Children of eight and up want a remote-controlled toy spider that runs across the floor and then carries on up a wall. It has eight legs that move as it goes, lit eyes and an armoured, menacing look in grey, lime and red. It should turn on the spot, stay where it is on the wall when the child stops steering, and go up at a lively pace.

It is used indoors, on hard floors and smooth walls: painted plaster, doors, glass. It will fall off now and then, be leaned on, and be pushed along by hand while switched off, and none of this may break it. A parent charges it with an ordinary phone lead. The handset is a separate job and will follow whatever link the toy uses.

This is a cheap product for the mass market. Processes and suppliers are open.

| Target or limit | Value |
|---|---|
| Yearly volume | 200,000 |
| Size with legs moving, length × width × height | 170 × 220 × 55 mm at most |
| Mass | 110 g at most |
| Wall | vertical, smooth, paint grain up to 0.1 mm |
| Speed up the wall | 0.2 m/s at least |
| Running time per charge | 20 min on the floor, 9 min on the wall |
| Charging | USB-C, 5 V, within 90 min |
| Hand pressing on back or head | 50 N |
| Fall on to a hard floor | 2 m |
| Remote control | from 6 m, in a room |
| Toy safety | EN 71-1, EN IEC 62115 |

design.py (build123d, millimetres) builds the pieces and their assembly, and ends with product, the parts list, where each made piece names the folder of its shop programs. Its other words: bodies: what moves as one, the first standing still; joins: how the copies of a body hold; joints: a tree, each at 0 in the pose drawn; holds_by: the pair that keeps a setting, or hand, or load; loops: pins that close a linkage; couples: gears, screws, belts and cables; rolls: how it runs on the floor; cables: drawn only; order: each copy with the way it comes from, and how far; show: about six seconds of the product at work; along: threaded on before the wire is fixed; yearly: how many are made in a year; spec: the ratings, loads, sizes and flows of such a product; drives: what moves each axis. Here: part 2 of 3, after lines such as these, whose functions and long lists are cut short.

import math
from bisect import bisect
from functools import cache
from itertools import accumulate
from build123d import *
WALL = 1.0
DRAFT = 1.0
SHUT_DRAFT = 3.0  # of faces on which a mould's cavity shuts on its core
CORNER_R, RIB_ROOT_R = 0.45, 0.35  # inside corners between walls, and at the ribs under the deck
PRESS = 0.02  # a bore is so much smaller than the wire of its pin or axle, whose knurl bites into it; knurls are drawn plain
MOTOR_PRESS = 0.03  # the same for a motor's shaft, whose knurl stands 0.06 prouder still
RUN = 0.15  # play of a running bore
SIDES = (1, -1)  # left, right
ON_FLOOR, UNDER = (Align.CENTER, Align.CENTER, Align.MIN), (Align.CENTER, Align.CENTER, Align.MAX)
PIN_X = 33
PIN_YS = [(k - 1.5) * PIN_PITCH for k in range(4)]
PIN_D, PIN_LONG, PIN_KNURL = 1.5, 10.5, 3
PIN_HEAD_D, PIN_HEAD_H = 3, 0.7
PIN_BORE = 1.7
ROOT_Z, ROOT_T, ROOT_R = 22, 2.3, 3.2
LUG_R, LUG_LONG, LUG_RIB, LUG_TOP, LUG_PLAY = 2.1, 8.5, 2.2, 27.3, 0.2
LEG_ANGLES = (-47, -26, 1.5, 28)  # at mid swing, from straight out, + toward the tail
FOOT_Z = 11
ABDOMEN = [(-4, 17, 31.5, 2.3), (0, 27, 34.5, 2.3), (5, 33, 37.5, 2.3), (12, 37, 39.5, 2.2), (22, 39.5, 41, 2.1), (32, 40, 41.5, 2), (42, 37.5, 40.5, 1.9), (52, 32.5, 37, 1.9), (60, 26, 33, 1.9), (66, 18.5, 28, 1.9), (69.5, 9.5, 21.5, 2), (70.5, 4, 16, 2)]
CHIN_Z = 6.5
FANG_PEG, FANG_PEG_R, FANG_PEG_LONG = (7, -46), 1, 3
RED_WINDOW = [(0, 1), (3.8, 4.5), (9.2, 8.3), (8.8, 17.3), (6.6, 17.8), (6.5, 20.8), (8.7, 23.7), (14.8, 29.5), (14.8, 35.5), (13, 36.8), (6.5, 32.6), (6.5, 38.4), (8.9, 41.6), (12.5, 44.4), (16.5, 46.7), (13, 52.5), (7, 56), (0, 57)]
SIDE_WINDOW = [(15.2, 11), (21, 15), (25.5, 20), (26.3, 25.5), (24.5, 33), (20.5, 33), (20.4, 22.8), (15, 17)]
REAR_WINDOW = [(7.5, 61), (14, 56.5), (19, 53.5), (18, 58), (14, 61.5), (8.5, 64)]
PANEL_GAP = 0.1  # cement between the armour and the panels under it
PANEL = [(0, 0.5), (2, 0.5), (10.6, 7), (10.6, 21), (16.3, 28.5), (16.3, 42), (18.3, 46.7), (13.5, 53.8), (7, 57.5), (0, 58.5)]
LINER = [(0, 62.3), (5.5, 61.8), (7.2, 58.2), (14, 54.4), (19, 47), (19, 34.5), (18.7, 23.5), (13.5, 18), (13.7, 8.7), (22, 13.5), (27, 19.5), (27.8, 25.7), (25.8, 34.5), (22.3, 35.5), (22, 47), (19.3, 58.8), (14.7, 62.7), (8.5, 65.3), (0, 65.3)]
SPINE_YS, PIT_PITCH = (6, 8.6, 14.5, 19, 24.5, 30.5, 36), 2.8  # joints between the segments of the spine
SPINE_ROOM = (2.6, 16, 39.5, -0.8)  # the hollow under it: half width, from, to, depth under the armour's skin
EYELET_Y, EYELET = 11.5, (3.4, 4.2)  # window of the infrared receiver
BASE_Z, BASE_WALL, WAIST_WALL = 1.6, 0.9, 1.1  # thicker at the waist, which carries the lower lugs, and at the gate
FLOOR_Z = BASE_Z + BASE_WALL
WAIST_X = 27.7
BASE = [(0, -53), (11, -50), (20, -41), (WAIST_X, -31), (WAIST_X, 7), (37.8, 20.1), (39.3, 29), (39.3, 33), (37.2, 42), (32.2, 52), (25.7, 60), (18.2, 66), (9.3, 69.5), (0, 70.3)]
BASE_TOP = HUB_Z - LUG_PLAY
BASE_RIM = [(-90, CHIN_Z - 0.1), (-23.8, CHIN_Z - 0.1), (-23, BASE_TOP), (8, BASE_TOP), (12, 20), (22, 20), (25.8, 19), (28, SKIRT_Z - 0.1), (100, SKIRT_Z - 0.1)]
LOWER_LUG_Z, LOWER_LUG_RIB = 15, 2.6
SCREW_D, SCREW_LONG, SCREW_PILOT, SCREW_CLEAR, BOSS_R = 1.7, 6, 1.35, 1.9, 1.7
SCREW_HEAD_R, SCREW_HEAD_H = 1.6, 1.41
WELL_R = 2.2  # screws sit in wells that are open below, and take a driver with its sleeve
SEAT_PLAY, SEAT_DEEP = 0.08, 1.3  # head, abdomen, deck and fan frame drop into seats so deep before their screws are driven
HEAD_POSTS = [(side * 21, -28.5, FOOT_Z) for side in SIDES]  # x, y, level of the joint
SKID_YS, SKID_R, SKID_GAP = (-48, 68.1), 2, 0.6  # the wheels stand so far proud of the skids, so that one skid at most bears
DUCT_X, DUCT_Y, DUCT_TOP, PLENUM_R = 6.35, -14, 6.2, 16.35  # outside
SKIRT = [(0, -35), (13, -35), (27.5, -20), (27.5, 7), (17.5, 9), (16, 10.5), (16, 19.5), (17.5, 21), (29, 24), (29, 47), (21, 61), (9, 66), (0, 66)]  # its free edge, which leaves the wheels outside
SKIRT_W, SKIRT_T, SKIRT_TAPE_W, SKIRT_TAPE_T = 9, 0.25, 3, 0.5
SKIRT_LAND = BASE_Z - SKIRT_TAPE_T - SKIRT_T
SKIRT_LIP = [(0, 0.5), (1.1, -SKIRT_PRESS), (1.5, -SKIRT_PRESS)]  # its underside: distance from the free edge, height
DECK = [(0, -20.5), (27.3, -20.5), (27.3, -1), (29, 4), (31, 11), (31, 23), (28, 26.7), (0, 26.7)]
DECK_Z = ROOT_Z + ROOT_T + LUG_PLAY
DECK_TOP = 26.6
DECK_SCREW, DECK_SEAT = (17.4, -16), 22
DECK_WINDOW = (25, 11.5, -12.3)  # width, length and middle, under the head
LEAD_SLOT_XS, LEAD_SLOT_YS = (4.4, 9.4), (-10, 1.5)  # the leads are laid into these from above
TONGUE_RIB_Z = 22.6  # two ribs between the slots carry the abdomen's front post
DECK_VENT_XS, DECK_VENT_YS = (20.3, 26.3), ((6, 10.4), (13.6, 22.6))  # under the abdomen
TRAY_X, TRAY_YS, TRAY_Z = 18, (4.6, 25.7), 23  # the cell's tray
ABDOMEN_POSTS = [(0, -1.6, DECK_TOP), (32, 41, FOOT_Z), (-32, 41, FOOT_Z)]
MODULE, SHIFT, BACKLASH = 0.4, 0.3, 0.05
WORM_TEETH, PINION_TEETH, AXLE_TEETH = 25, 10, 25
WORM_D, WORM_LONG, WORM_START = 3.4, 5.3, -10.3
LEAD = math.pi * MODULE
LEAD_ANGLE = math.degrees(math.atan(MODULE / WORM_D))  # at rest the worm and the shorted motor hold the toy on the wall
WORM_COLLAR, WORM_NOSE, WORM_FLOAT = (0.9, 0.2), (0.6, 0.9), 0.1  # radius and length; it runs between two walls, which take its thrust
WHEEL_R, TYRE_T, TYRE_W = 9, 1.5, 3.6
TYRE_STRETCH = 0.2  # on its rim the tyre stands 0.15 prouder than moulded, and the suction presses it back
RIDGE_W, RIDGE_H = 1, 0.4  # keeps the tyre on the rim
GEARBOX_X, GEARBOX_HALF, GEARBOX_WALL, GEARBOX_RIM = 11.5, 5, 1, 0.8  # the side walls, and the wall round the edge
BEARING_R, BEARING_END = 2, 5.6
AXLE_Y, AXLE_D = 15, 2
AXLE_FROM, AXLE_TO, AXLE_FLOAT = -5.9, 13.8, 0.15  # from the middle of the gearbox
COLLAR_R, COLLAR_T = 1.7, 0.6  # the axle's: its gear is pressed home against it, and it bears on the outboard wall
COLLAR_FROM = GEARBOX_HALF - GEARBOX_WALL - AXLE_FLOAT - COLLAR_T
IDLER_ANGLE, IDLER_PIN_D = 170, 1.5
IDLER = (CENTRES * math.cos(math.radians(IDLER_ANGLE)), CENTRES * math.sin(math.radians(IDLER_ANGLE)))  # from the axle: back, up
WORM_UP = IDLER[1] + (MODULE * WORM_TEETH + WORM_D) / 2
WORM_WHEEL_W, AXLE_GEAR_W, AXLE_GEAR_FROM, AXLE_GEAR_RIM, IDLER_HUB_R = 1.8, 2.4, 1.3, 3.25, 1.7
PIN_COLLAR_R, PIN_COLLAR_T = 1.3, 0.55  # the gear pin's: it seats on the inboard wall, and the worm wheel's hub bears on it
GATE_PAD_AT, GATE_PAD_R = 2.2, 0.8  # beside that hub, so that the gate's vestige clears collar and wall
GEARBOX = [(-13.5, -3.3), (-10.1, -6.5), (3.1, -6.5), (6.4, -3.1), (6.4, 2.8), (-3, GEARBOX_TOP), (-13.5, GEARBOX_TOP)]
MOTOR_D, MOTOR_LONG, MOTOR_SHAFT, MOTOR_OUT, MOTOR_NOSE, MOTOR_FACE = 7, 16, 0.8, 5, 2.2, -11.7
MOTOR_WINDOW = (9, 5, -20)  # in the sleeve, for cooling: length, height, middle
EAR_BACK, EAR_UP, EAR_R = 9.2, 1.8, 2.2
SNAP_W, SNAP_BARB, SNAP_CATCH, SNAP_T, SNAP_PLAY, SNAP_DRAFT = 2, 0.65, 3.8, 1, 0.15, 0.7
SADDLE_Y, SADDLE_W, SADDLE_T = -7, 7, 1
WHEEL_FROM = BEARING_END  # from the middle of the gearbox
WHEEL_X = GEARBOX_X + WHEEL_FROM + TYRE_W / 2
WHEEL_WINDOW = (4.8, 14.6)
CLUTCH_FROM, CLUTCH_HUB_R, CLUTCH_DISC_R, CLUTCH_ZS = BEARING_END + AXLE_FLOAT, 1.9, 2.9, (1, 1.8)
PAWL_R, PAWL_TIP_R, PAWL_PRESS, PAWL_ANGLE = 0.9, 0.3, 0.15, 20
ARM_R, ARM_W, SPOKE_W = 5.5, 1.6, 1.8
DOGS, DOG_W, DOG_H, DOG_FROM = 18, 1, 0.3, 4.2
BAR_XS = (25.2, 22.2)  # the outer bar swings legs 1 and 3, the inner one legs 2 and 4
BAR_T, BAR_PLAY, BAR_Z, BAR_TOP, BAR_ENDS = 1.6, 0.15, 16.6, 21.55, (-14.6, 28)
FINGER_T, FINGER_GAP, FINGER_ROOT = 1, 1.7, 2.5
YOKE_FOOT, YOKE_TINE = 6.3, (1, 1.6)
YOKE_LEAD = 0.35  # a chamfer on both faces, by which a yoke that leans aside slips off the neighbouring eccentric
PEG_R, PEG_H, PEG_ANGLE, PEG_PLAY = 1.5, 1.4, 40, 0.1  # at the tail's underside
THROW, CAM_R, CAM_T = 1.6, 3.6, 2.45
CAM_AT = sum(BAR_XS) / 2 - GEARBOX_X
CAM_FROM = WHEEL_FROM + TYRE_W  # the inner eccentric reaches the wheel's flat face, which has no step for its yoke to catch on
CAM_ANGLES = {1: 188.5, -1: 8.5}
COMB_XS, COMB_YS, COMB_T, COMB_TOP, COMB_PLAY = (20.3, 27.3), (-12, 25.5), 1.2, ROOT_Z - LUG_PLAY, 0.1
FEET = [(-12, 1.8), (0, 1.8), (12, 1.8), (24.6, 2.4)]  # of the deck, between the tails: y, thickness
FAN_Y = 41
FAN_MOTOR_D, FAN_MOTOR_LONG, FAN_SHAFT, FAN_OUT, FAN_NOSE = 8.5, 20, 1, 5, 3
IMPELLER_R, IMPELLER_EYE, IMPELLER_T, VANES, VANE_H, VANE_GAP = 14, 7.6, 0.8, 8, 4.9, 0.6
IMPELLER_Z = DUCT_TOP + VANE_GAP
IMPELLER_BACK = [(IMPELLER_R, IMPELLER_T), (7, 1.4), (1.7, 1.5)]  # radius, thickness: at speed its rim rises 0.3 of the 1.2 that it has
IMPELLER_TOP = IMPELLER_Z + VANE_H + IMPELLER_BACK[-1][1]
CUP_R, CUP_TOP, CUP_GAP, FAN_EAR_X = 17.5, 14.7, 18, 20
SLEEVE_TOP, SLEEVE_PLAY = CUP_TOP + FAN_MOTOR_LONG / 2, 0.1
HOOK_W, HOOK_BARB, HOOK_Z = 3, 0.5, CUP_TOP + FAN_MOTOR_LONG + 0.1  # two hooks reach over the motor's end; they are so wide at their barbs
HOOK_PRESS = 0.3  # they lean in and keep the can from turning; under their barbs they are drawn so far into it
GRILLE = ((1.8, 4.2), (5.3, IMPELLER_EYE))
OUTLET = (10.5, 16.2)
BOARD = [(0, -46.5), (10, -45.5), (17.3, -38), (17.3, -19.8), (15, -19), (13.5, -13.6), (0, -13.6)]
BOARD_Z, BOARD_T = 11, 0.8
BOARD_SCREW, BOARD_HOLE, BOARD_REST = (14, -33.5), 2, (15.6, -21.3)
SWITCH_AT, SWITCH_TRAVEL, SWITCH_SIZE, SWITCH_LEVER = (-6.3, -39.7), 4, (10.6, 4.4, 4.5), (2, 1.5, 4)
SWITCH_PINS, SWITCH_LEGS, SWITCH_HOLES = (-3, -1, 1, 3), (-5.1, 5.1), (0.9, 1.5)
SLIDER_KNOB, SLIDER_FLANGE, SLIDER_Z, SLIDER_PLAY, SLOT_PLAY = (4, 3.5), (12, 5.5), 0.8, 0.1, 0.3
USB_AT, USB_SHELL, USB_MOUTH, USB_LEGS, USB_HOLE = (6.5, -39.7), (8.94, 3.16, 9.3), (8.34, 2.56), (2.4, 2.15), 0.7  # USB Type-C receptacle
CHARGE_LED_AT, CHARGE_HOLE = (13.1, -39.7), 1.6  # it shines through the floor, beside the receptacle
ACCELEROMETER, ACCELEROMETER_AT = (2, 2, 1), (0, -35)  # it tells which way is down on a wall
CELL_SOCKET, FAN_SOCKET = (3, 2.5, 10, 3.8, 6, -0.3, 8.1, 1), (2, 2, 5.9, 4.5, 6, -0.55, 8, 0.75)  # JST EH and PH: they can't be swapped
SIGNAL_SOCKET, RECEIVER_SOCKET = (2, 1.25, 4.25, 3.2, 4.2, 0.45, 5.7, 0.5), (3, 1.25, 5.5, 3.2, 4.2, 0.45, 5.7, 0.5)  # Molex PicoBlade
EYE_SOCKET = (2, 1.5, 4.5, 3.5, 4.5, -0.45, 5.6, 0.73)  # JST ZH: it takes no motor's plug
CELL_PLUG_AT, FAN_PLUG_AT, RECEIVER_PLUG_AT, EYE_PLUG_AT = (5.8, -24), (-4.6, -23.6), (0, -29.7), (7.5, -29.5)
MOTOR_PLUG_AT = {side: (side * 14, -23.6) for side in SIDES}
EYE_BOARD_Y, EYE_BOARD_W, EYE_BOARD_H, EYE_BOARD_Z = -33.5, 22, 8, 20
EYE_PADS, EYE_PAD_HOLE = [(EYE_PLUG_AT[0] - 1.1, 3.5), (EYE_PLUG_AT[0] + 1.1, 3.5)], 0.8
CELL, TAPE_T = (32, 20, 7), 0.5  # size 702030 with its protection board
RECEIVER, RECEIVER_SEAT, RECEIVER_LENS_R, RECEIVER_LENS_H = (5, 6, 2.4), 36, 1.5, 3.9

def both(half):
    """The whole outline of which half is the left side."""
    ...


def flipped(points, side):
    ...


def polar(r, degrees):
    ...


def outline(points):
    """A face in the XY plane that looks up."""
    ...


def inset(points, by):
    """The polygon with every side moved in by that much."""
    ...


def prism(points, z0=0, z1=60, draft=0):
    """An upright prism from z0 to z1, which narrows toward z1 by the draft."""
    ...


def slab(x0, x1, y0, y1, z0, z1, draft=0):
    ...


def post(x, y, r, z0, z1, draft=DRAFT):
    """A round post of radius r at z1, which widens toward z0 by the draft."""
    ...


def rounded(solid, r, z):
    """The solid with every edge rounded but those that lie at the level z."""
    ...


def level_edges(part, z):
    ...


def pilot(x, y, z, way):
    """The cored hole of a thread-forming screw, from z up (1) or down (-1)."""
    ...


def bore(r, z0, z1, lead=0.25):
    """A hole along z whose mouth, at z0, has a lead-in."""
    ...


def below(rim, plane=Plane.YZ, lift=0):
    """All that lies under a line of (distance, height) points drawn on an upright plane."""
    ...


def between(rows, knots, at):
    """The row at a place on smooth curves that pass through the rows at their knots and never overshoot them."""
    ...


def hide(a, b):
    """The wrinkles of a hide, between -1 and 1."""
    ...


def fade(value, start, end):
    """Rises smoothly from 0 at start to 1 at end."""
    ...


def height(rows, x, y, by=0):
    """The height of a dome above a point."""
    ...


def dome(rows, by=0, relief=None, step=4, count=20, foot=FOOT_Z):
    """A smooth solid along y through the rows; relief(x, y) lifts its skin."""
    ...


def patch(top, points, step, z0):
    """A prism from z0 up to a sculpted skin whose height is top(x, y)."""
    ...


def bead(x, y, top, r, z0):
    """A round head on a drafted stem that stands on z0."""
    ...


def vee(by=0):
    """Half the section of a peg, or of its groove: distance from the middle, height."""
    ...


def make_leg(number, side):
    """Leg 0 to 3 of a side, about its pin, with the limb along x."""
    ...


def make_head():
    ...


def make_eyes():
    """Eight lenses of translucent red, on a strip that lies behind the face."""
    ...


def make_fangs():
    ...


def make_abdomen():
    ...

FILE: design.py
def spine(x, y):
    """The relief of the back panel: a jointed spine between wrinkles, and staggered pits toward the tail."""
    joint = min(abs(y + 0.06 * x * x - at) for at in SPINE_YS)
    crest, tail = (1 - fade(abs(x), 1.8, 5)) * (1 - fade(y, 39, 43)), fade(y, 39, 43)
    wrinkles = 0.35 * hide(1.5 * abs(x), 1.6 * y - 0.5 * abs(x)) * (1 - crest)
    waves = sum(math.cos(2 * math.pi * (x * u + (y + 0.6 * math.cos(0.7 * x)) * v) / (PIT_PITCH * math.cos(math.pi / 6))) for u, v in (polar(1, turn) for turn in (30, 90, 150)))
    return 0.3 + (1 - tail) * wrinkles + tail * (0.25 - 0.6 * fade(waves, -0.5, 2.5)) + crest * (0.6 + fade(joint, 0, 1.2))


def spine_room(by=0):
    half, start, end, level = SPINE_ROOM
    return dome(ABDOMEN, level + by) & slab(-half - by, half + by, start - by, end + by, 30, 42, DRAFT)


def make_back_panel():
    under = -WALL - PANEL_GAP
    with BuildPart() as panel:
        add(dome(ABDOMEN, under) & prism(both(PANEL), 20))
        add(patch(lambda x, y: height(ABDOMEN, x, y, -0.7) + spine(x, y), inset(both(RED_WINDOW), 0.15), 0.7, 21))
        add(dome(ABDOMEN, under - WALL), mode=Mode.SUBTRACT)
        add(dome(ABDOMEN, under - 0.7) & prism(inset(both(RED_WINDOW), 1.2), 20, 45, DRAFT), mode=Mode.SUBTRACT)
        add(spine_room(), mode=Mode.SUBTRACT)
        w, long = RECEIVER[0] / 2 + 0.4, RECEIVER[1] / 2 + 0.4
        add(slab(-w, w, EYELET_Y - long, EYELET_Y + long, 39, RECEIVER_SEAT, 2) & dome(ABDOMEN, under - 0.3))  # seat of the receiver
        with BuildSketch(Plane.XY.offset(RECEIVER_SEAT)):
            with Locations((0, EYELET_Y)):
                RectangleRounded(*EYELET, 0.8)
        extrude(amount=7, taper=-2, mode=Mode.SUBTRACT)
    return panel.part


def make_liner():
    """The lime inner shell that shows in the four side windows."""
    under = -WALL - PANEL_GAP
    with BuildPart() as liner:
        add(dome(ABDOMEN, under) & prism(both(LINER), 14))
        for side in SIDES:
            add(patch(lambda x, y: height(ABDOMEN, x, y, -0.6) + 0.3 * hide(1.3 * abs(x), 1.3 * y), inset(flipped(SIDE_WINDOW, side), 0.15), 0.8, 21))
            add(dome(ABDOMEN, -0.3) & prism(inset(flipped(REAR_WINDOW, side), 0.15), 14))
        add(dome(ABDOMEN, under - WALL), mode=Mode.SUBTRACT)
    return liner.part


# ---- Chassis

def towers():
    """x, y and top of the towers that carry the screws of the head and the abdomen."""
    return [(x, y, z - WALL if z == DECK_TOP else z) for x, y, z in HEAD_POSTS + ABDOMEN_POSTS]


def arc_slots(inner, outer, count, spoke):
    """A ring that is parted by spokes."""
    with BuildSketch() as slots:
        Circle(outer)
        Circle(inner, mode=Mode.SUBTRACT)
        with PolarLocations(outer / 2, count, 45):
            Rectangle(outer + 1, spoke, mode=Mode.SUBTRACT)
    return slots.sketch


def base_tub(by=0):
    plan = [(x - by * (WAIST_WALL / BASE_WALL - 1) if x in (WAIST_X, max(BASE)[0]) else x, y) for x, y in BASE]
    return prism(inset(both(plan), by), BASE_Z + by, BASE_TOP + 1 + by, -DRAFT)


def duct(by=0):
    """The tunnel between the gearboxes and the plenum under the fan, smaller by that much."""
    tunnel = rounded(slab(by - DUCT_X, DUCT_X - by, DUCT_Y + by, FAN_Y, BASE_Z, DUCT_TOP - by, DRAFT), CORNER_R + BASE_WALL - by, BASE_Z)
    plenum = post(0, FAN_Y, PLENUM_R - by, BASE_Z, DUCT_TOP - by)
    return tunnel.fuse(plenum.fillet(CORNER_R, level_edges(plenum, DUCT_TOP - by)) if by else plenum)  # outside, its edge seats the fan frame


def post_seat(x, y, z, way):
    """The hollow that takes a post whose end lies at z; it opens up (1) or down (-1), with a lead-in."""
    with BuildPart() as hollow:
        with BuildSketch(Plane.XZ):
            r = BOSS_R + SEAT_PLAY
            Polygon((0, z), (r, z), (r + 0.02, z + way * (SEAT_DEEP - 0.6)), (r + 0.5, z + way * SEAT_DEEP), (0, z + way * SEAT_DEEP), align=None)
        revolve(axis=Axis.Z)
    return Pos(x, y) * hollow.part


def make_base():
    """The suction floor with its wall and the lower lugs."""
    with BuildPart() as base:
        add(base_tub() & below(BASE_RIM))
        add(base_tub(BASE_WALL), mode=Mode.SUBTRACT)
        add(duct())
        for side in SIDES:
            for y in PIN_YS[:3]:
                add(post(side * PIN_X, y, LUG_R - 0.1, BASE_TOP, LOWER_LUG_Z))
                add(slab(side * (WAIST_X - 0.3), side * PIN_X, y - LOWER_LUG_RIB / 2, y + LOWER_LUG_RIB / 2, BASE_TOP, LOWER_LUG_Z + 1, DRAFT))
            add(Pos(side * PIN_X, PIN_YS[3]) * Rot(0, 0, 90) * post(0, 0, LUG_R - 0.1, FLOOR_Z - 0.5, BASE_TOP, DRAFT / 2))
            add(post(side * PIN_X, PIN_YS[3], 1.05, BASE_Z, LOWER_LUG_Z - 0.5, DRAFT / 2), mode=Mode.SUBTRACT)
            for y in COMB_YS:  # guides of the leg bars
                t, w = COMB_T / 2 + 0.12, BAR_T / 2 + COMB_PLAY
                add(slab(side * (COMB_XS[0] - 0.4), side * (COMB_XS[1] + 0.2), y - t, y + t, FLOOR_Z, COMB_TOP, DRAFT / 2))
                add([slab(side * x - w, side * x + w, y - 1, y + 1, BAR_Z - BAR_PLAY, COMB_TOP + 1, -DRAFT / 2) for x in BAR_XS], mode=Mode.SUBTRACT)
            x, level = side * GEARBOX_X, WHEEL_R + WORM_UP
            add(slab(x - SADDLE_W / 2, x + SADDLE_W / 2, SADDLE_Y - SADDLE_T / 2 - 0.1, SADDLE_Y + SADDLE_T / 2 + 0.1, FLOOR_Z, level - MOTOR_WINDOW[1] / 2, DRAFT / 2))
            add(Solid.make_cylinder(MOTOR_D / 2 + GEARBOX_RIM + RUN, 4, Plane((x, SADDLE_Y - 2, level), z_dir=(0, 1, 0))), mode=Mode.SUBTRACT)
            face, y = DUCT_X - 0.1, AXLE_Y + IDLER[0]  # a rib that keeps the gear pin in
            add(slab(side * (face - SADDLE_T - 0.1), side * face, y - IDLER_PIN_D, y + IDLER_PIN_D, DUCT_TOP - CORNER_R - BASE_WALL, WHEEL_R + IDLER[1] + IDLER_PIN_D, DRAFT / 2))
            bosses = [(GEARBOX_X, AXLE_Y + EAR_BACK, WHEEL_R + EAR_UP), (FAN_EAR_X, FAN_Y, CUP_TOP - WALL), (*BOARD_SCREW, BOARD_Z), (*DECK_SCREW, DECK_SEAT)]
            for x, y, z in flipped(bosses, side):
                add(post(x, y, BOSS_R, FLOOR_Z, z, DRAFT / 2))
                add(pilot(x, y, z, -1), mode=Mode.SUBTRACT)
            add(post(side * BOARD_REST[0], BOARD_REST[1], 0.9, FLOOR_Z, BOARD_Z))
            add(post(side * FANG_PEG[0], FANG_PEG[1], FANG_PEG_R + WALL, FLOOR_Z, CHIN_Z))
            add(post(side * FANG_PEG[0], FANG_PEG[1], FANG_PEG_R + 0.03, CHIN_Z, CHIN_Z - FANG_PEG_LONG - 0.4, 0), mode=Mode.SUBTRACT)
        for x, y, z in towers():
            seated = z == FOOT_Z
            add(post(x, y, WELL_R + BASE_WALL, FLOOR_Z, z + seated * SEAT_DEEP, DRAFT / 2))
            add(post(x, y, WELL_R, BASE_Z, z - WALL, DRAFT / 2), mode=Mode.SUBTRACT)
            add(post(x, y, SCREW_CLEAR / 2, z - 2, z, 0), mode=Mode.SUBTRACT)
            if seated:
                add(post_seat(x, y, z, 1), mode=Mode.SUBTRACT)
        at_wall = ((WAIST_X - WAIST_WALL, COMB_YS[0]), (PIN_X + LUG_R / 2, PIN_YS[3] - LUG_R / 2))  # where the front guides and the rear lugs' posts meet it
        uprights = [edge for edge in base.edges() if edge.bounding_box().size.Z > BASE_TOP - FLOOR_Z - 1 and any(math.dist((abs(edge.center().X), edge.center().Y), spot) < 1.5 for spot in at_wall)]
        tower_root = level_edges(base, DUCT_TOP).filter_by(GeomType.CIRCLE).filter_by(lambda edge: WELL_R + BASE_WALL < edge.radius < DUCT_X)
        fillet([*level_edges(base, FLOOR_Z), *uprights, *tower_root], CORNER_R)
        add(duct(BASE_WALL), mode=Mode.SUBTRACT)
        add([Pos(side * PIN_X, y) * bore((PIN_D - PRESS) / 2, BASE_TOP, LOWER_LUG_Z + WALL + 0.3, 0.6) for side in SIDES for y in PIN_YS], mode=Mode.SUBTRACT)
        with Locations(*((0, y, SKID_GAP) for y in SKID_YS)):
            Cone(SKID_R / 2, SKID_R, BASE_Z - SKID_GAP, align=ON_FLOOR)
        with BuildSketch(Plane.XY.offset(DUCT_TOP)):
            with Locations((0, FAN_Y)):
                add([arc_slots(*ring, 4, 1.2) for ring in GRILLE])
        extrude(amount=-BASE_WALL, mode=Mode.SUBTRACT)
        with BuildSketch(Plane.XY.offset(BASE_Z)):
            with Locations(*((side * WHEEL_X, AXLE_Y) for side in SIDES)):
                RectangleRounded(*WHEEL_WINDOW, 0.8)
            with Locations(SWITCH_AT):
                Rectangle(SLIDER_KNOB[0] + SWITCH_TRAVEL + 2 * SLOT_PLAY, SLIDER_KNOB[1] + 2 * SLOT_PLAY)
            with Locations(USB_AT):
                SlotOverall(USB_SHELL[0] + 2 * SLOT_PLAY, USB_SHELL[1] + 2 * SLOT_PLAY)
            with Locations(CHARGE_LED_AT):
                Circle(CHARGE_HOLE / 2)
        extrude(amount=BASE_WALL, mode=Mode.SUBTRACT)
    return base.part


def skirt_ring(section):
    """A section of (distance from the free edge, height) points, led round the skirt's outline with mitred corners."""
    rings = [[(x, y, z) for x, y in inset(both(SKIRT), by)] for by, z in section]
    quads = [[a[k - 1], a[k], b[k], b[k - 1]] for a, b in zip(rings, [*rings[1:], rings[0]]) for k in range(len(a))]
    with BuildPart() as ring:
        add(Solid(Shell([Face(Wire.make_polygon(quad)) for quad in quads])).fix())
    return ring.part


def skirt_face(lift=0):
    return [(by, z + lift) for by, z in (*SKIRT_LIP, (SKIRT_W - SKIRT_TAPE_W, SKIRT_LAND), (SKIRT_W, SKIRT_LAND))]

def make_skirt():
    """Taped on along its inner edge."""
    return skirt_ring([*skirt_face(), *reversed(skirt_face(SKIRT_T))])


def make_skirt_tape():
    outer = SKIRT_W - SKIRT_TAPE_W
    return skirt_ring([(outer, 0), (SKIRT_W, 0), (SKIRT_W, SKIRT_TAPE_T), (outer, SKIRT_TAPE_T)])


def deck_skin(x, y):
    """The deck is folded where it shows, between the head and the abdomen, and falls away at its edge."""
    edge = between([(p[0],) for p in DECK[1:6]], [p[1] for p in DECK[1:6]], min(max(y, DECK[1][1]), DECK[5][1]))[0]
    shown = fade(abs(x), 7, 11) * fade(y, -13, -10) * (1 - fade(y - 0.5 * max(abs(x) - 20, 0), 1, 3.5))
    return DECK_TOP + 0.36 * shown * (1 + hide(0.9 * abs(x) + 0.5 * y, 1.3 * y)) - 0.8 * fade(abs(x), edge - 2, edge + 0.5)


def deck_tray(by=0):
    top = DECK_TOP + 1 - 1.5 * by
    return rounded(slab(-TRAY_X - by, TRAY_X + by, TRAY_YS[0] - by, TRAY_YS[1] + by, TRAY_Z - by, top, -DRAFT), CORNER_R + by, top)


def deck_underside():
    """What hangs under the deck, with rounded roots: the cell's tray, the feet that keep the bars in their guides and stop the legs, the ribs and the screw wells."""
    ceiling, edge = DECK_TOP - WALL, LEAD_SLOT_XS[0] - 0.1
    with BuildPart() as under:
        add(slab(-40, 40, -40, 40, ceiling, ceiling + 0.1))
        add(deck_tray(WALL))
        for side in SIDES:
            add([slab(side * COMB_XS[0], side * (COMB_XS[1] - 1), y - t / 2, y + t / 2, DECK_TOP - 0.7, COMB_TOP, DRAFT) for y, t in FEET])
            add([slab(side * (PIN_X - LUG_LONG), side * PIN_X, y - LUG_RIB / 2, y + LUG_RIB / 2, DECK_Z, ceiling) for y in PIN_YS])
            add(slab(side * (edge - 1.05), side * edge, ABDOMEN_POSTS[0][1] - 3, TRAY_YS[0] - WALL / 2, DECK_TOP - 0.7, TONGUE_RIB_Z, DRAFT))
            add(post(side * DECK_SCREW[0], DECK_SCREW[1], WELL_R + BASE_WALL, DECK_TOP - 0.4, DECK_SEAT - SEAT_DEEP))
        face = under.faces().filter_by(Plane.XY).filter_by_position(Axis.Z, ceiling - 0.01, ceiling + 0.01)[0]
        fillet([root for wire in face.inner_wires() for root in wire.edges()], RIB_ROOT_R)
    return under.part & prism(inset(both(DECK), 0.05), 0, DECK_TOP - 0.4)


def make_deck():
    with BuildPart() as deck:
        add(patch(deck_skin, both(DECK), 1, DECK_Z))
        hollow = prism(inset(both(DECK), 1.4), DECK_Z, DECK_TOP - WALL)
        add(hollow.fillet(CORNER_R, level_edges(hollow, DECK_TOP - WALL)), mode=Mode.SUBTRACT)
        with BuildSketch(Plane.XY.offset(DECK_Z)):
            for side in SIDES:
                for y in PIN_YS:
                    with Locations((side * PIN_X, y)):
                        Circle(LUG_R)
                    with Locations((side * (PIN_X - LUG_LONG / 2), y)):
                        Rectangle(LUG_LONG, LUG_RIB)
        extrude(amount=LUG_TOP - DECK_Z)
        add([Pos(side * PIN_X, y) * bore(PIN_BORE / 2, LUG_TOP, DECK_Z) for side in SIDES for y in PIN_YS], mode=Mode.SUBTRACT)
        add(deck_underside())
        add(deck_tray(), mode=Mode.SUBTRACT)
        add([slab(side * (CELL[1] / 2 + 0.3), side * (TRAY_X - 1), TRAY_YS[0] + 2, TRAY_YS[1] - 2, TRAY_Z - WALL, TRAY_Z) for side in SIDES], mode=Mode.SUBTRACT)
        for x, y in ((side * DECK_SCREW[0], DECK_SCREW[1]) for side in SIDES):
            add([post(x, y, WELL_R, DECK_TOP + 1, DECK_SEAT + WALL), post(x, y, SCREW_CLEAR / 2, DECK_SEAT, DECK_TOP, 0), post_seat(x, y, DECK_SEAT, -1)], mode=Mode.SUBTRACT)
        with BuildSketch(Plane.XY.offset(DECK_Z)):
            with Locations((0, DECK_WINDOW[2])):
                RectangleRounded(*DECK_WINDOW[:2], 2)
            for xs, ys in ((LEAD_SLOT_XS, LEAD_SLOT_YS), *((DECK_VENT_XS, ys) for ys in DECK_VENT_YS)):
                with Locations(*((side * sum(xs) / 2, sum(ys) / 2) for side in SIDES)):
                    RectangleRounded(xs[1] - xs[0], ys[1] - ys[0], 2)
        extrude(amount=LUG_TOP - DECK_Z, mode=Mode.SUBTRACT)
        add(post(*ABDOMEN_POSTS[0][:2], SCREW_CLEAR / 2, DECK_Z, DECK_TOP + 1, 0), mode=Mode.SUBTRACT)
    return deck.part


def make_leg_pin():
    """Its origin is under the head; the tip is knurled."""
    with BuildPart() as pin:
        Cylinder(PIN_HEAD_D / 2, PIN_HEAD_H, align=ON_FLOOR)
        chamfer(pin.edges().sort_by(Axis.Z)[-1], 0.2)
        Cylinder(PIN_D / 2, PIN_LONG, align=UNDER)
        chamfer(pin.edges().sort_by(Axis.Z)[0], 0.3)
    return pin.part



def teeth(count, shift=0, backlash=BACKLASH):
    """An involute gear of 20 degrees, with a tooth along x."""
    pitch, angle = MODULE * count / 2, math.radians(20)
    base, tip, root = pitch * math.cos(angle), pitch + MODULE * min(1 + shift, 1.3), pitch - MODULE * (1.25 - shift)
    involute = lambda a: math.tan(a) - a
    half = lambda r: (math.pi / 2 + 2 * shift * math.tan(angle) - backlash / MODULE) / count + involute(angle) - involute(math.acos(min(base / r, 1)))
    at = lambda r, a: (r * math.cos(a), r * math.sin(a))
    flank = (root, (root + 2 * tip) / 3 - 0.1, tip)
    with BuildSketch() as gear:
        with BuildLine():
            for turn in (2 * math.pi * k / count for k in range(count)):
                ThreePointArc([at(r, turn - half(r)) for r in flank])
                Line(at(tip, turn - half(tip)), at(tip, turn + half(tip)))
                ThreePointArc([at(r, turn + half(r)) for r in flank[::-1]])
                Line(at(root, turn + half(root)), at(root, turn + 2 * math.pi / count - half(root)))
        make_face()
    return gear.sketch


def make_worm():
    """One start, right-handed, with a thrust collar at each end and a nose that runs in the gearbox; pressed home on the motor's shaft."""
    tip, root, lean = WORM_D / 2 + MODULE, WORM_D / 2 - 1.25 * MODULE, math.tan(math.radians(20))
    half = lambda r: LEAD / 4 + (r - WORM_D / 2) * lean
    with BuildPart() as groove:
        with BuildSketch(Plane.XZ):
            Polygon((root, -half(root)), (tip + 0.1, -half(tip + 0.1)), (tip + 0.1, half(tip + 0.1)), (root, half(root)), align=None)
        sweep(path=Edge.make_helix(LEAD, LEAD, WORM_D / 2), is_frenet=True)
    with BuildPart() as worm:
        with Locations((0, 0, WORM_COLLAR[1])):
            Cylinder(tip, WORM_LONG - 2 * WORM_COLLAR[1], align=ON_FLOOR, rotation=(0, 0, 40))
        for turn in range(-1, 5):
            add(Pos(0, 0, turn * LEAD) * groove.part, mode=Mode.SUBTRACT)
        Cylinder(WORM_COLLAR[0], WORM_LONG, align=ON_FLOOR)
        Cylinder(WORM_NOSE[0], WORM_LONG + WORM_FLOAT + WORM_NOSE[1], align=ON_FLOOR)
        add(bore((MOTOR_SHAFT - MOTOR_PRESS) / 2, 0, MOTOR_FACE + MOTOR_OUT - WORM_START, 0.15), mode=Mode.SUBTRACT)
    return worm.part


def make_worm_wheel():
    """Worm wheel and pinion in one, which turns freely on its pin. The wheel's teeth are crowned: from the parting in their middle
    the flanks fall away by half the lead angle, so the thread bears near the middle either way, and the mould opens straight."""
    room = GEARBOX_HALF - GEARBOX_WALL - 0.15
    relief = WORM_WHEEL_W * math.tan(math.radians(LEAD_ANGLE / 2))
    with BuildPart() as wheel:
        loft([Pos(0, 0, way * WORM_WHEEL_W / 2) * teeth(WORM_TEETH, 0, BACKLASH + abs(way) * relief).face() for way in (-1, 0, 1)], ruled=True)
        with BuildSketch(Plane.XY.offset(WORM_WHEEL_W / 2)):
            add(teeth(PINION_TEETH, SHIFT))
        extrude(amount=room - WORM_WHEEL_W / 2)
        add([post(x, 0, r, -WORM_WHEEL_W / 2, PIN_COLLAR_T - room) for x, r in ((0, IDLER_HUB_R), (GATE_PAD_AT, GATE_PAD_R))])
        Hole((IDLER_PIN_D + RUN) / 2)
    return wheel.part


def make_axle_gear():
    """Its top is sunk for the axle's collar, and cored between hub and rim."""
    seat = COLLAR_FROM - AXLE_GEAR_FROM
    with BuildPart() as gear:
        with BuildSketch():
            add(teeth(AXLE_TEETH, -SHIFT))
        extrude(amount=AXLE_GEAR_W)
        add(bore((AXLE_D - PRESS) / 2, seat, 0), mode=Mode.SUBTRACT)
        add(post(0, 0, AXLE_GEAR_RIM, AXLE_GEAR_W, WALL) - post(0, 0, COLLAR_R + 0.3, WALL, seat), mode=Mode.SUBTRACT)
    return gear.part


def axle_profile():
    """Half its section, from the middle of the gearbox."""
    r, point, far = AXLE_D / 2, 0.3, COLLAR_FROM + COLLAR_T
    return [(0, AXLE_FROM), (r - point, AXLE_FROM), (r, AXLE_FROM + point), (r, COLLAR_FROM), (COLLAR_R, COLLAR_FROM), (COLLAR_R, far), (r, far), (r, AXLE_TO - point), (r - point, AXLE_TO), (0, AXLE_TO)]


def make_axle():
    """Knurled under the gear, the clutch and the eccentrics."""
    with BuildPart() as axle:
        with BuildSketch(Plane.XZ):
            Polygon(*axle_profile(), align=None)
        revolve(axis=Axis.Z)
    return axle.part


def gear_pin_profile():
    """Half its section, from its inboard end."""
    r, point, far, long = IDLER_PIN_D / 2, 0.15, GEARBOX_WALL + PIN_COLLAR_T, 2 * GEARBOX_HALF
    return [(0, 0), (r - point, 0), (r, point), (r, GEARBOX_WALL), (PIN_COLLAR_R, GEARBOX_WALL), (PIN_COLLAR_R, far), (r, far), (r, long - point), (r - point, long), (0, long)]


def make_gear_pin():
    """Its inboard end, at z = 0, is knurled."""
    with BuildPart() as pin:
        with BuildSketch(Plane.XZ):
            Polygon(*gear_pin_profile(), align=None)
        revolve(axis=Axis.Z)
    return pin.part


def tyre_ridge(r):
    """The section of the ridge round a rim of that radius, and of its groove in the tyre."""
    return [(r + up, TYRE_W / 2 + way * RIDGE_W / 2) for up, way in ((0, -1), (RIDGE_H, -0.7), (RIDGE_H, 0.7), (0, 1))]


def make_clutch():
    """A hub on the axle's knurl, whose end bears on the gearbox, and two spokes with two curved arms each; their pawls are drawn into the wheel's web."""
    long, (low, high) = CAM_FROM - CLUTCH_FROM, CLUTCH_ZS
    pawls = [polar(ARM_R, turn + way * PAWL_ANGLE) for turn in (0, 180) for way in SIDES]
    with BuildPart() as clutch:
        with BuildSketch(Plane.XY.offset(low)) as star:
            Circle(CLUTCH_DISC_R)
            Rectangle(SPOKE_W, 2 * ARM_R)
            for way in SIDES:
                SlotArc(Edge.make_three_point_arc(*(polar(ARM_R, way * turn) for turn in (PAWL_ANGLE, 90, 180 - PAWL_ANGLE))), ARM_W)
            with Locations(*pawls):
                Circle(PAWL_R)
            fillet([corner for corner in star.vertices() if abs(abs(corner.X) - SPOKE_W / 2) < 0.01], ARM_W / 2)
        extrude(amount=high - low)
        with Locations(*((x, y, high) for x, y in pawls)):
            Cone(PAWL_R, PAWL_TIP_R, WHEEL_FROM + TYRE_W - WALL + PAWL_PRESS - CLUTCH_FROM - high, align=ON_FLOOR)
        Cylinder(CLUTCH_HUB_R, long, align=ON_FLOOR)
        chamfer(clutch.edges().group_by(Axis.Z)[-1], 0.2)
        add(bore((AXLE_D - PRESS) / 2, 0, long), mode=Mode.SUBTRACT)
    return clutch.part


def make_wheel():
    """Open toward the gearbox, with a ring of teeth on its web; its hub lies between the clutch's disc and the eccentrics."""
    rim, wide, web, hub = WHEEL_R - TYRE_T + TYRE_STRETCH, TYRE_W, TYRE_W - WALL, CLUTCH_HUB_R + RUN / 2 + WALL
    near = CLUTCH_FROM + CLUTCH_ZS[1] + RUN - WHEEL_FROM
    dog = Plane.YZ.offset(DOG_FROM) * outline(both([(DOG_W / 2, web), (0.05, web - DOG_H)]))
    with BuildPart() as wheel:
        with BuildSketch(Plane.XZ):
            Polygon((0, near), (hub, near), (hub, web), (rim - WALL, web), (rim - WALL + 0.05, 0), (rim, 0), *tyre_ridge(rim), (rim, wide - 0.3), (rim - 0.2, wide), (0, wide), align=None)
        revolve(axis=Axis.Z)
        with PolarLocations(0, DOGS, 180 / DOGS):
            add(Solid.extrude(dog, (rim - WALL / 2 - DOG_FROM, 0, 0)))
        add(bore(CLUTCH_HUB_R + RUN / 2, near, wide, 0.2), mode=Mode.SUBTRACT)
    return wheel.part


def make_tyre():
    inner = WHEEL_R - TYRE_T
    with BuildPart() as tyre:
        Cylinder(WHEEL_R, TYRE_W, align=ON_FLOOR)
        fillet(tyre.edges().filter_by(GeomType.CIRCLE), 0.5)
        with BuildSketch(Plane.XZ):
            Polygon((0, 0), (inner, 0), *tyre_ridge(inner), (inner, TYRE_W), (0, TYRE_W), align=None)
        revolve(axis=Axis.Z, mode=Mode.SUBTRACT)
    return tyre.part


def make_cam():
    """The eccentric of the outer bar lies above z = 0 and toward x, that of the inner bar below it and toward y.
    Pressed home on the axle's end, it pushes the clutch to its place."""
    with BuildPart() as cam:
        with Locations((THROW, 0)):
            Cylinder(CAM_R, CAM_T, align=ON_FLOOR)
        with Locations((0, THROW)):
            Cylinder(CAM_R, CAM_AT - CAM_FROM, align=UNDER)
        add(bore((AXLE_D - PRESS) / 2, CAM_FROM - CAM_AT, AXLE_TO - CAM_AT), mode=Mode.SUBTRACT)
    return cam.part


def make_bar(which):
    """Drawn flat, at mid stroke: x runs toward the tail and y up. The yoke stands over its eccentric, the pegs under two legs' tails."""
    gap, arch_z, back = CAM_R + 0.1, WHEEL_R + THROW + 2 * BAR_PLAY, BAR_TOP - FINGER_T - FINGER_GAP
    pegs, reach = PIN_YS[which::2], vee()[0][0]
    tine = [(gap, arch_z), (gap, YOKE_FOOT + 0.6), (gap + 0.3, YOKE_FOOT), (gap + YOKE_TINE[0], YOKE_FOOT), (gap + YOKE_TINE[1], arch_z), (gap, BAR_Z)]
    guided = [(PIN_YS[3] + reach + FINGER_GAP, BAR_ENDS[1]), (BAR_ENDS[0], PIN_YS[1] - reach - FINGER_GAP)][:which + 1]  # where it has its full height
    strips = [(*BAR_ENDS, BAR_Z, back), (pegs[0] - reach, pegs[1] + reach, BAR_TOP - FINGER_T, BAR_TOP), ((sum(pegs) - FINGER_ROOT) / 2, (sum(pegs) + FINGER_ROOT) / 2, back, BAR_TOP), *((*ends, back, BAR_TOP) for ends in guided)]
    with BuildPart() as bar:
        with BuildSketch(Plane.XY.offset(-BAR_T / 2)) as flat:
            with Locations((AXLE_Y, 0)):
                add(outline(both(tine)))
            with Locations((AXLE_Y, arch_z)):
                Circle(gap, mode=Mode.SUBTRACT)
            for start, end, low, high in strips:
                with Locations((start, low)):
                    Rectangle(end - start, high - low, align=(Align.MIN, Align.MIN))
            fillet([v for v in flat.vertices() if abs(v.X - sum(pegs) / 2) < FINGER_ROOT and back - 0.1 < v.Y < BAR_TOP - 0.1], 0.6)
        extrude(amount=BAR_T)
        inside = bar.edges().filter_by(Plane.XY).filter_by_position(Axis.X, AXLE_Y - gap - 0.2, AXLE_Y + gap + 0.2)
        chamfer(inside.filter_by_position(Axis.Y, YOKE_FOOT, arch_z + gap + 0.1), YOKE_LEAD)
        for y in pegs:
            with BuildSketch():
                Polygon((y, BAR_TOP), *((y + r, z) for r, z in vee()), (y, ROOT_Z + PEG_H), align=None)
            revolve(axis=Axis((y, 0, 0), (0, 1, 0)))
        Box(100, 100, BAR_T, mode=Mode.INTERSECT)  # the pegs are no thicker than the bar
    return bar.part


def snap_places():
    """A frame in the middle of the gearbox's front face and of its sloping back, with x pointing out."""
    faces = ((GEARBOX[0], (GEARBOX[0][0], 4)), (GEARBOX[5], GEARBOX[4]))
    return [Location(((a[0] + b[0]) / 2, (a[1] + b[1]) / 2, 0), (0, 0, math.degrees(math.atan2(b[0] - a[0], a[1] - b[1])))) for a, b in faces]


def gearbox_room(side, by=0):
    """The hollow of a half that lies above (1) or below (-1) z = 0; a wall hangs into it at each end of the worm."""
    inner = inset(GEARBOX, GEARBOX_RIM - by)
    top, under = inner[5][1], WORM_UP - 1.4 + by
    near, far = WORM_START - WORM_FLOAT - by, WORM_START + WORM_LONG + WORM_FLOAT
    walls = [(far + WORM_NOSE[1] - by, top), (far + WORM_NOSE[1] - by, under), (far + by, under), (far + by, top), (near, top), (near, under - 0.5), (inner[0][0], under - 0.5)]
    return prism([*inner[:6], *walls], 0, side * (GEARBOX_HALF - GEARBOX_WALL + by), DRAFT / 2)


def make_gearbox_half(side):
    """x runs toward the tail from the axle, y up. The half below z = 0 has the staples, the half above it the barbs."""
    along = lambda start, long, r: Solid.make_cylinder(r, long, Plane((start, WORM_UP, 0), x_dir=(0, 0, -side), z_dir=(1, 0, 0)))
    rear, inside = MOTOR_FACE - MOTOR_LONG, side * (GEARBOX_HALF - GEARBOX_WALL)
    with BuildPart() as half:
        add(prism(GEARBOX, 0, side * GEARBOX_HALF, DRAFT / 2))
        fillet(level_edges(half, side * GEARBOX_HALF), CORNER_R)  # clears the root of the base's duct
        add(post(0, 0, BEARING_R, side * GEARBOX_HALF, side * BEARING_END))
        add(along(rear - 0.1 - GEARBOX_RIM, MOTOR_LONG - 0.5, MOTOR_D / 2 + GEARBOX_RIM) & slab(-40, 0, 0, 20, 0, side * 6))
        with BuildSketch(Plane.XZ.offset(-EAR_UP - GEARBOX_WALL)):
            add(outline([(6, 0), (EAR_BACK + EAR_R, 0), (EAR_BACK + EAR_R - 0.1, side), (EAR_BACK + 1, side * EAR_R), (6, side * (EAR_R + 0.4))]))
        extrude(amount=GEARBOX_WALL)
        add(gearbox_room(side), mode=Mode.SUBTRACT)
        long, high, middle = MOTOR_WINDOW
        add(slab(middle - long / 2, middle + long / 2, WORM_UP - high / 2, WORM_UP + high / 2, 0, side * 6, -DRAFT), mode=Mode.SUBTRACT)
        for hollow in (along(rear - 0.1, MOTOR_LONG + 0.1, MOTOR_D / 2 + 0.02), along(rear - 2, 3, 2.6), along(MOTOR_FACE - 1, 1.6, MOTOR_NOSE / 2 + 0.2), along(MOTOR_FACE, 2, MOTOR_SHAFT / 2 + RUN), along(WORM_START + WORM_LONG, 2, WORM_NOSE[0] + RUN / 2)):
            add(hollow, mode=Mode.SUBTRACT)
        add(Solid.make_cylinder(SCREW_CLEAR / 2, 5, Plane((EAR_BACK, 0, 0), x_dir=(0, 0, -side), z_dir=(0, 1, 0))), mode=Mode.SUBTRACT)
        for at, r in (((0, 0), (AXLE_D + RUN) / 2), (IDLER, (IDLER_PIN_D - PRESS) / 2)):
            add(Pos(*at) * bore(r, inside, side * BEARING_END, 0.2), mode=Mode.SUBTRACT)
        for place in snap_places():
            if side > 0:
                barb = Plane.XZ * outline([(-0.3, 1.5), (0, 1.5), (SNAP_BARB, SNAP_CATCH - 0.4), (SNAP_BARB, SNAP_CATCH), (-0.3, SNAP_CATCH)])
                add(place * Solid.extrude(Pos(0, -SNAP_W / 2) * barb, (0, SNAP_W, 0)))
            else:
                w = SNAP_W / 2 + 0.2
                add([place * slab(-0.3, 0.1 + SNAP_T, way * w, way * (w + SNAP_T), 0, -2.5, SNAP_DRAFT) for way in SIDES])
                staple = slab(0.1, 0.1 + SNAP_T, -w - SNAP_T, w + SNAP_T, 0, SNAP_CATCH + SNAP_PLAY + SNAP_T, SNAP_DRAFT)
                staple &= slab(0.1, 2 * SNAP_W, -2 * SNAP_W, 2 * SNAP_W, 0, 2 * SNAP_CATCH, SHUT_DRAFT)  # its inner face leans out
                add(place * (staple - slab(-1, 2, -w, w, 0, SNAP_CATCH + SNAP_PLAY, SNAP_DRAFT)))
    return half.part


# ---- Fan

def make_impeller():
    """A disc that thickens toward its hub, with vanes that sweep back; the roof of the plenum is their shroud. It is pressed home on the motor's shaft."""
    under = IMPELLER_Z + VANE_H
    with BuildPart() as impeller:
        with BuildSketch(Plane.XZ):
            Polygon((0, under), (IMPELLER_R, under), *((r, under + t) for r, t in IMPELLER_BACK), (0, IMPELLER_TOP), align=None)
        revolve(axis=Axis.Z)
        with BuildSketch(Plane.XY.offset(under), mode=Mode.PRIVATE) as vane:
            with BuildLine(mode=Mode.PRIVATE):
                spine_line = ThreePointArc(polar(IMPELLER_EYE + 0.5, 0), polar(10.7, 15), polar(IMPELLER_R - 0.6, 25))
            SlotArc(spine_line, IMPELLER_T + 0.05)
        blade = extrude(vane.sketch, VANE_H, dir=(0, 0, -1), taper=DRAFT, mode=Mode.PRIVATE)
        with PolarLocations(0, VANES):
            add(blade)
        add(post(0, 0, 1.5, under, CUP_TOP - FAN_OUT - WALL))
        add(bore((FAN_SHAFT - MOTOR_PRESS) / 2, IMPELLER_TOP, CUP_TOP - FAN_OUT), mode=Mode.SUBTRACT)
    return impeller.part


def hook_wedge():
    """The hooks taper between its flanks."""
    foot = CUP_TOP - WALL
    w = HOOK_W / 2 + (HOOK_Z - foot) * math.tan(math.radians(SHUT_DRAFT))
    return slab(-CUP_R, CUP_R, -w, w, foot, HOOK_Z + 2, SHUT_DRAFT)


def hook_window():
    """What the mould's core fills between the hooks, up to their barbs."""
    return hook_wedge() & post(0, 0, FAN_MOTOR_D / 2 - HOOK_PRESS, CUP_TOP - WALL, HOOK_Z)


def make_fan_frame():
    """A cup whose four legs slip over the plenum, with outlets between them and in its top, and a sleeve with two sprung hooks for the motor."""
    under, foot, seat, lip = CUP_TOP - WALL, DUCT_TOP - SEAT_DEEP, (FAN_MOTOR_D + SLEEVE_PLAY) / 2, PLENUM_R + SEAT_PLAY
    back, barb = FAN_MOTOR_D / 2 + 1.25, FAN_MOTOR_D / 2 - HOOK_PRESS - HOOK_BARB
    with BuildPart() as frame:
        with BuildSketch(Plane.XZ):
            Polygon((1.8, under), (lip - 0.12, under), (lip, foot + 0.4), (lip + 0.3, foot), (CUP_R - 0.1, foot), (CUP_R, under), (CUP_R, CUP_TOP), (seat + 1.15, CUP_TOP), (seat + 1.05, SLEEVE_TOP), (seat + 0.3, SLEEVE_TOP), (seat + 0.1, SLEEVE_TOP - 0.6), (seat, CUP_TOP), (1.8, CUP_TOP), align=None)
        revolve(axis=Axis.Z)
        add(hook_wedge() & post(0, 0, back, CUP_TOP, HOOK_Z + 1.5, DRAFT / 2))
        add([hook_window(), slab(-barb, barb, -HOOK_W, HOOK_W, HOOK_Z, HOOK_Z + 0.6, -DRAFT), slab(-barb, barb, -HOOK_W, HOOK_W, HOOK_Z + 0.5, HOOK_Z + 2, -40)], mode=Mode.SUBTRACT)
        add([Rot(0, 0, turn) * slab(-CUP_GAP / 2, CUP_GAP / 2, -CUP_R - 1, CUP_R + 1, foot - 1, under - WALL, DRAFT) for turn in (0, 90)], mode=Mode.SUBTRACT)
        with BuildSketch(Plane.XY.offset(under)):
            SlotCenterToCenter(2 * FAN_EAR_X, 2 * EAR_R)
            Circle(CUP_R - 0.5, mode=Mode.SUBTRACT)
            with Locations(*((side * FAN_EAR_X, 0) for side in SIDES)):
                Circle(SCREW_CLEAR / 2, mode=Mode.SUBTRACT)
        extrude(amount=WALL)
        with BuildSketch(Plane.XY.offset(under)):
            add(arc_slots(*OUTLET, 4, 4))
        extrude(amount=WALL, mode=Mode.SUBTRACT)
    return frame.part


# ---- Electrics

def sockets():
    return [(CELL_SOCKET, CELL_PLUG_AT), (FAN_SOCKET, FAN_PLUG_AT), *((SIGNAL_SOCKET, at) for at in MOTOR_PLUG_AT.values()), (EYE_SOCKET, EYE_PLUG_AT), (RECEIVER_SOCKET, RECEIVER_PLUG_AT)]


def pin_xs(kind):
    return [(k - (kind[0] - 1) / 2) * kind[1] for k in range(kind[0])]


def make_main_board():
    with BuildPart() as board:
        with BuildSketch():
            add(outline(both(BOARD)))
            with Locations(*((side * BOARD_SCREW[0], BOARD_SCREW[1]) for side in SIDES)):
                Circle(BOARD_HOLE / 2, mode=Mode.SUBTRACT)
            for kind, (x, y) in sockets():
                with Locations(*((x + dx, y) for dx in pin_xs(kind))):
                    Circle(kind[-1] / 2, mode=Mode.SUBTRACT)
            for xs, d in zip((SWITCH_PINS, SWITCH_LEGS), SWITCH_HOLES):
                with Locations(*((SWITCH_AT[0] + dx, SWITCH_AT[1]) for dx in xs)):
                    Circle(d / 2, mode=Mode.SUBTRACT)
            with Locations(USB_AT):
                with GridLocations(2 * USB_LEGS[0], 2 * USB_LEGS[1], 2, 2):
                    Circle(USB_HOLE / 2, mode=Mode.SUBTRACT)
        extrude(amount=BOARD_T)
    return board.part


def make_eye_board():
    with BuildPart() as board:
        with BuildSketch():
            with Locations((0, EYE_BOARD_H / 2)):
                Rectangle(EYE_BOARD_W, EYE_BOARD_H)
            with Locations(*EYE_PADS):
                Circle(EYE_PAD_HOLE / 2, mode=Mode.SUBTRACT)
        extrude(amount=BOARD_T)
    return board.part


def make_slider():
    """The knob of the switch: a cup on the lever, with a flange that covers the slot in the floor."""
    top = BOARD_Z - SWITCH_SIZE[2] - 0.2
    with BuildPart() as slider:
        with Locations((0, 0, SLIDER_Z)):
            Box(*SLIDER_KNOB, FLOOR_Z + SLIDER_PLAY - SLIDER_Z, align=ON_FLOOR)
        with Locations((0, 0, FLOOR_Z + SLIDER_PLAY)):
            Box(*SLIDER_FLANGE, WALL, align=ON_FLOOR)
        with Locations((0, 0, top)):
            Box(*SLIDER_KNOB, top - FLOOR_Z - WALL, align=UNDER)
        x, y = SWITCH_LEVER[0] / 2 + 0.02, SWITCH_LEVER[1] / 2 + 0.02
        add(slab(-x, x, -y, y, FLOOR_Z - 0.3, top, -DRAFT), mode=Mode.SUBTRACT)
    return slider.part


# ---- Bought parts

def make_motor_can(d, long, shaft, nose):
    with BuildPart() as can:
        Cylinder(d / 2, long, align=UNDER)
        fillet(can.edges().group_by(Axis.Z)[-1], 0.4)
        Cylinder(nose / 2, 0.5, align=ON_FLOOR)
        with Locations((0, 0, -long)):
            Cylinder(d / 2 - 0.5, 0.8, mode=Mode.SUBTRACT)
        with Locations((0, 0, 0.5)):
            Hole(shaft / 2 + 0.03, long - 1.5)
    return can.part


def make_motor_shaft(long, shaft, out):
    with BuildPart() as rotor:
        with Locations((0, 0, out)):
            Cylinder(shaft / 2, out + long - 3, align=UNDER)
        chamfer(rotor.edges().group_by(Axis.Z)[-1], 0.1)
    return rotor.part


def make_screw():
    with BuildPart() as screw:
        with BuildSketch(Plane.XZ):
            Polygon((0, -SCREW_LONG), (0.15, -SCREW_LONG), (SCREW_D / 2, 1.36 - SCREW_LONG), (SCREW_D / 2, 0), (SCREW_HEAD_R, 0), (SCREW_HEAD_R, 0.82), (1.1, SCREW_HEAD_H), (0, SCREW_HEAD_H), align=None)
        revolve(axis=Axis.Z)
        with Locations((0, 0, SCREW_HEAD_H)):
            Box(1.7, 0.4, 1.4, mode=Mode.SUBTRACT)
            Box(0.4, 1.7, 1.4, mode=Mode.SUBTRACT)
    return screw.part


def make_cell():
    with BuildPart() as cell:
        Box(*CELL, align=ON_FLOOR)
        fillet(cell.edges().filter_by(Axis.X), 1.8)
    return cell.part


def make_tape():
    with BuildPart() as tape:
        Box(CELL[1], CELL[1] - 5, TAPE_T, align=ON_FLOOR)
    return tape.part


def make_receiver():
    """Its face lies on z = 0, and the lens looks up."""
    with BuildPart() as receiver:
        Box(*RECEIVER, align=UNDER)
        add(bead(0, 0, RECEIVER_LENS_H, RECEIVER_LENS_R, 0))
    return receiver.part


def make_accelerometer():
    with BuildPart() as accelerometer:
        Box(*ACCELEROMETER, align=ON_FLOOR)
    return accelerometer.part


def make_switch_body():
    long, wide, high = SWITCH_SIZE
    with BuildPart() as body:
        Box(long - 0.4, wide - 0.4, high, align=ON_FLOOR)
        with Locations((0, 0, 0.8)):
            Box(long, wide, high - 0.8, align=ON_FLOOR)  # steel frame
        with Locations((0, 0, high)):
            Box(SWITCH_LEVER[0] + SWITCH_TRAVEL + 0.2, SWITCH_LEVER[1] + 0.2, 2, mode=Mode.SUBTRACT)
        with Locations(*((x, 0, -1.2) for x in SWITCH_PINS)):
            Box(0.6, 0.4, 4)
        with Locations(*((x, 0, -1) for x in SWITCH_LEGS)):
            Box(0.3, 1.1, 4)
    return body.part


def make_switch_lever():
    with BuildPart() as lever:
        with Locations((-SWITCH_TRAVEL / 2, 0, SWITCH_SIZE[2] - 0.95)):
            Box(*SWITCH_LEVER[:2], SWITCH_LEVER[2] + 0.95, align=ON_FLOOR)
    return lever.part


def make_usb_socket():
    with BuildPart() as socket:
        with BuildSketch():
            SlotOverall(*USB_SHELL[:2])
        extrude(amount=USB_SHELL[2])
        with BuildSketch(Plane.XY.offset(USB_SHELL[2])):
            SlotOverall(*USB_MOUTH)
            Rectangle(6.7, 0.7, mode=Mode.SUBTRACT)
        extrude(amount=-6.2, mode=Mode.SUBTRACT)
        with GridLocations(2 * USB_LEGS[0], 2 * USB_LEGS[1], 2, 2):
            Box(0.5, 0.3, 1.5, align=UNDER)
        with GridLocations(2 * USB_LEGS[0], 1, 2, 1):
            Box(0.5, 2 * USB_LEGS[1] + 0.3, 0.3, align=ON_FLOOR)
    return socket.part


def make_socket(kind):
    wide, deep, high, off = kind[2:6]
    with BuildPart() as socket:
        with Locations((0, off, 0)):
            Box(wide, deep, high, align=ON_FLOOR)
        with Locations((0, off, 1.2)):
            Box(wide - 1, deep - 1, high, align=ON_FLOOR, mode=Mode.SUBTRACT)
        with Locations((0, off + deep / 2, 1.2)):
            Box(1, 2, high, align=ON_FLOOR, mode=Mode.SUBTRACT)  # keyway
        with Locations(*((x, 0) for x in pin_xs(kind))):
            Box(0.32, 0.32, 2, align=UNDER)
    return socket.part

def make_plug(kind):
    wide, deep, high, off, mated = kind[2:7]
    with BuildPart() as plug:
        with Locations((0, off, 1.2)):
            Box(wide - 1 + PRESS, deep - 1 + PRESS, mated - 1.2, align=ON_FLOOR)
        with Locations((0, off + deep / 2 - 0.5, 1.2)):
            Box(0.9, 1, high - 1.2, align=ON_FLOOR)  # key
        with Locations((0, off, mated)):
            Box(wide - 0.2, deep - 0.6, 0.8, align=UNDER)
    return plug.part


# ---- The pieces that share a function

def make_left_leg_1():
    return make_leg(0, 1)


def make_left_leg_2():
    return make_leg(1, 1)


def make_left_leg_3():
    return make_leg(2, 1)


def make_left_leg_4():
    return make_leg(3, 1)


def make_right_leg_1():
    return make_leg(0, -1)


def make_right_leg_2():
    return make_leg(1, -1)


def make_right_leg_3():
    return make_leg(2, -1)


def make_right_leg_4():
    return make_leg(3, -1)


def make_outer_bar():
    return make_bar(0)


def make_inner_bar():
    return make_bar(1)


def make_barbed_gearbox_half():
    return make_gearbox_half(1)


def make_stapled_gearbox_half():
    return make_gearbox_half(-1)


# ---- Places

def eccentric(side, which):
    """How far the middle of the outer (0) or inner (1) eccentric lies behind and above the axle."""
    turn = math.radians(CAM_ANGLES[side] + 90 * which)
    return THROW * math.cos(turn), side * THROW * math.sin(turn)


def swing(which, stroke):
    """The angle toward the tail at which a bar holds its legs."""
    return -math.degrees(math.atan2(stroke, PIN_X - BAR_XS[which]))


def leg_swing(number, side):
    return swing(number % 2, eccentric(side, number % 2)[0])


def tail_way(number, side):
    """From a leg's peg toward its pin."""
    x, y = polar(1, leg_swing(number, side))
    return side * x, y, 0


def leg_place(number, side):
    return Location((side * PIN_X, PIN_YS[number], 0), (0, 0, 90 - side * (90 - LEG_ANGLES[number] - leg_swing(number, side))))


def upright(x, y, z, way=1):
    """A place whose x runs toward the tail and whose z runs across the spider, to the left (1) or the right (-1)."""
    return Plane((x, y, z), x_dir=(0, 1, 0), z_dir=(way, 0, 0)).location


def on_axle(side, out, turn=0):
    return upright(side * (GEARBOX_X + out), AXLE_Y, WHEEL_R, side) * Rot(0, 0, turn)


def on_idler(side, out):
    return upright(side * (GEARBOX_X + out), AXLE_Y + IDLER[0], WHEEL_R + IDLER[1], side) * Rot(0, 0, side * (IDLER_ANGLE - 180))


def on_worm(side, y, turn=0):
    return Plane((side * GEARBOX_X, AXLE_Y + y, WHEEL_R + WORM_UP), x_dir=(0, 0, -1), z_dir=(0, 1, 0)).location * Rot(0, 0, turn)


DOWN = Rot(180, 0, 0)
BOARD_TOP = BOARD_Z + BOARD_T
CELL_Y = sum(TRAY_YS) / 2
SCREWS = {
    "gearbox": [Pos(side * GEARBOX_X, AXLE_Y + EAR_BACK, WHEEL_R + EAR_UP + GEARBOX_WALL) for side in SIDES],
    "fan": [Pos(side * FAN_EAR_X, FAN_Y, CUP_TOP) for side in SIDES],
    "board": [Pos(side * BOARD_SCREW[0], BOARD_SCREW[1], BOARD_TOP) for side in SIDES],
    "deck": [Pos(side * DECK_SCREW[0], DECK_SCREW[1], DECK_SEAT + WALL) for side in SIDES],
    "shell": [Pos(x, y, z - WALL) * DOWN for x, y, z in towers()],
}

if __name__ == "__main__":
    leg_pin, screw, gear_pin = make_leg_pin(), make_screw(), make_gear_pin()
    barbed_half, stapled_half = make_barbed_gearbox_half(), make_stapled_gearbox_half()
    motor, motor_shaft = make_motor_can(MOTOR_D, MOTOR_LONG, MOTOR_SHAFT, MOTOR_NOSE), make_motor_shaft(MOTOR_LONG, MOTOR_SHAFT, MOTOR_OUT)
    worm, worm_wheel, axle_gear, axle, clutch = make_worm(), make_worm_wheel(), make_axle_gear(), make_axle(), make_clutch()
    wheel, tyre, cam, outer_bar, inner_bar = make_wheel(), make_tyre(), make_cam(), make_outer_bar(), make_inner_bar()
    signal_socket, signal_plug = make_socket(SIGNAL_SOCKET), make_plug(SIGNAL_SOCKET)
    assembly = Compound(children=[
        Location() * make_base(),  # Base-1
        Pos(0, 0, BASE_Z - SKIRT_TAPE_T) * make_skirt_tape(),  # Skirt tape-1
        Location() * make_skirt(),  # Skirt-1
        Location() * make_deck(),  # Deck-1
        Location() * make_head(),  # Head-1
        Location() * make_eyes(),  # Eyes-1
        Location() * make_fangs(),  # Fangs-1
        Location() * make_abdomen(),  # Abdomen-1
        Location() * make_back_panel(),  # Back panel-1
        Location() * make_liner(),  # Liner-1
        leg_place(0, 1) * make_left_leg_1(),  # Left leg 1-1
        leg_place(1, 1) * make_left_leg_2(),  # Left leg 2-1
        leg_place(2, 1) * make_left_leg_3(),  # Left leg 3-1
        leg_place(3, 1) * make_left_leg_4(),  # Left leg 4-1
        leg_place(0, -1) * make_right_leg_1(),  # Right leg 1-1
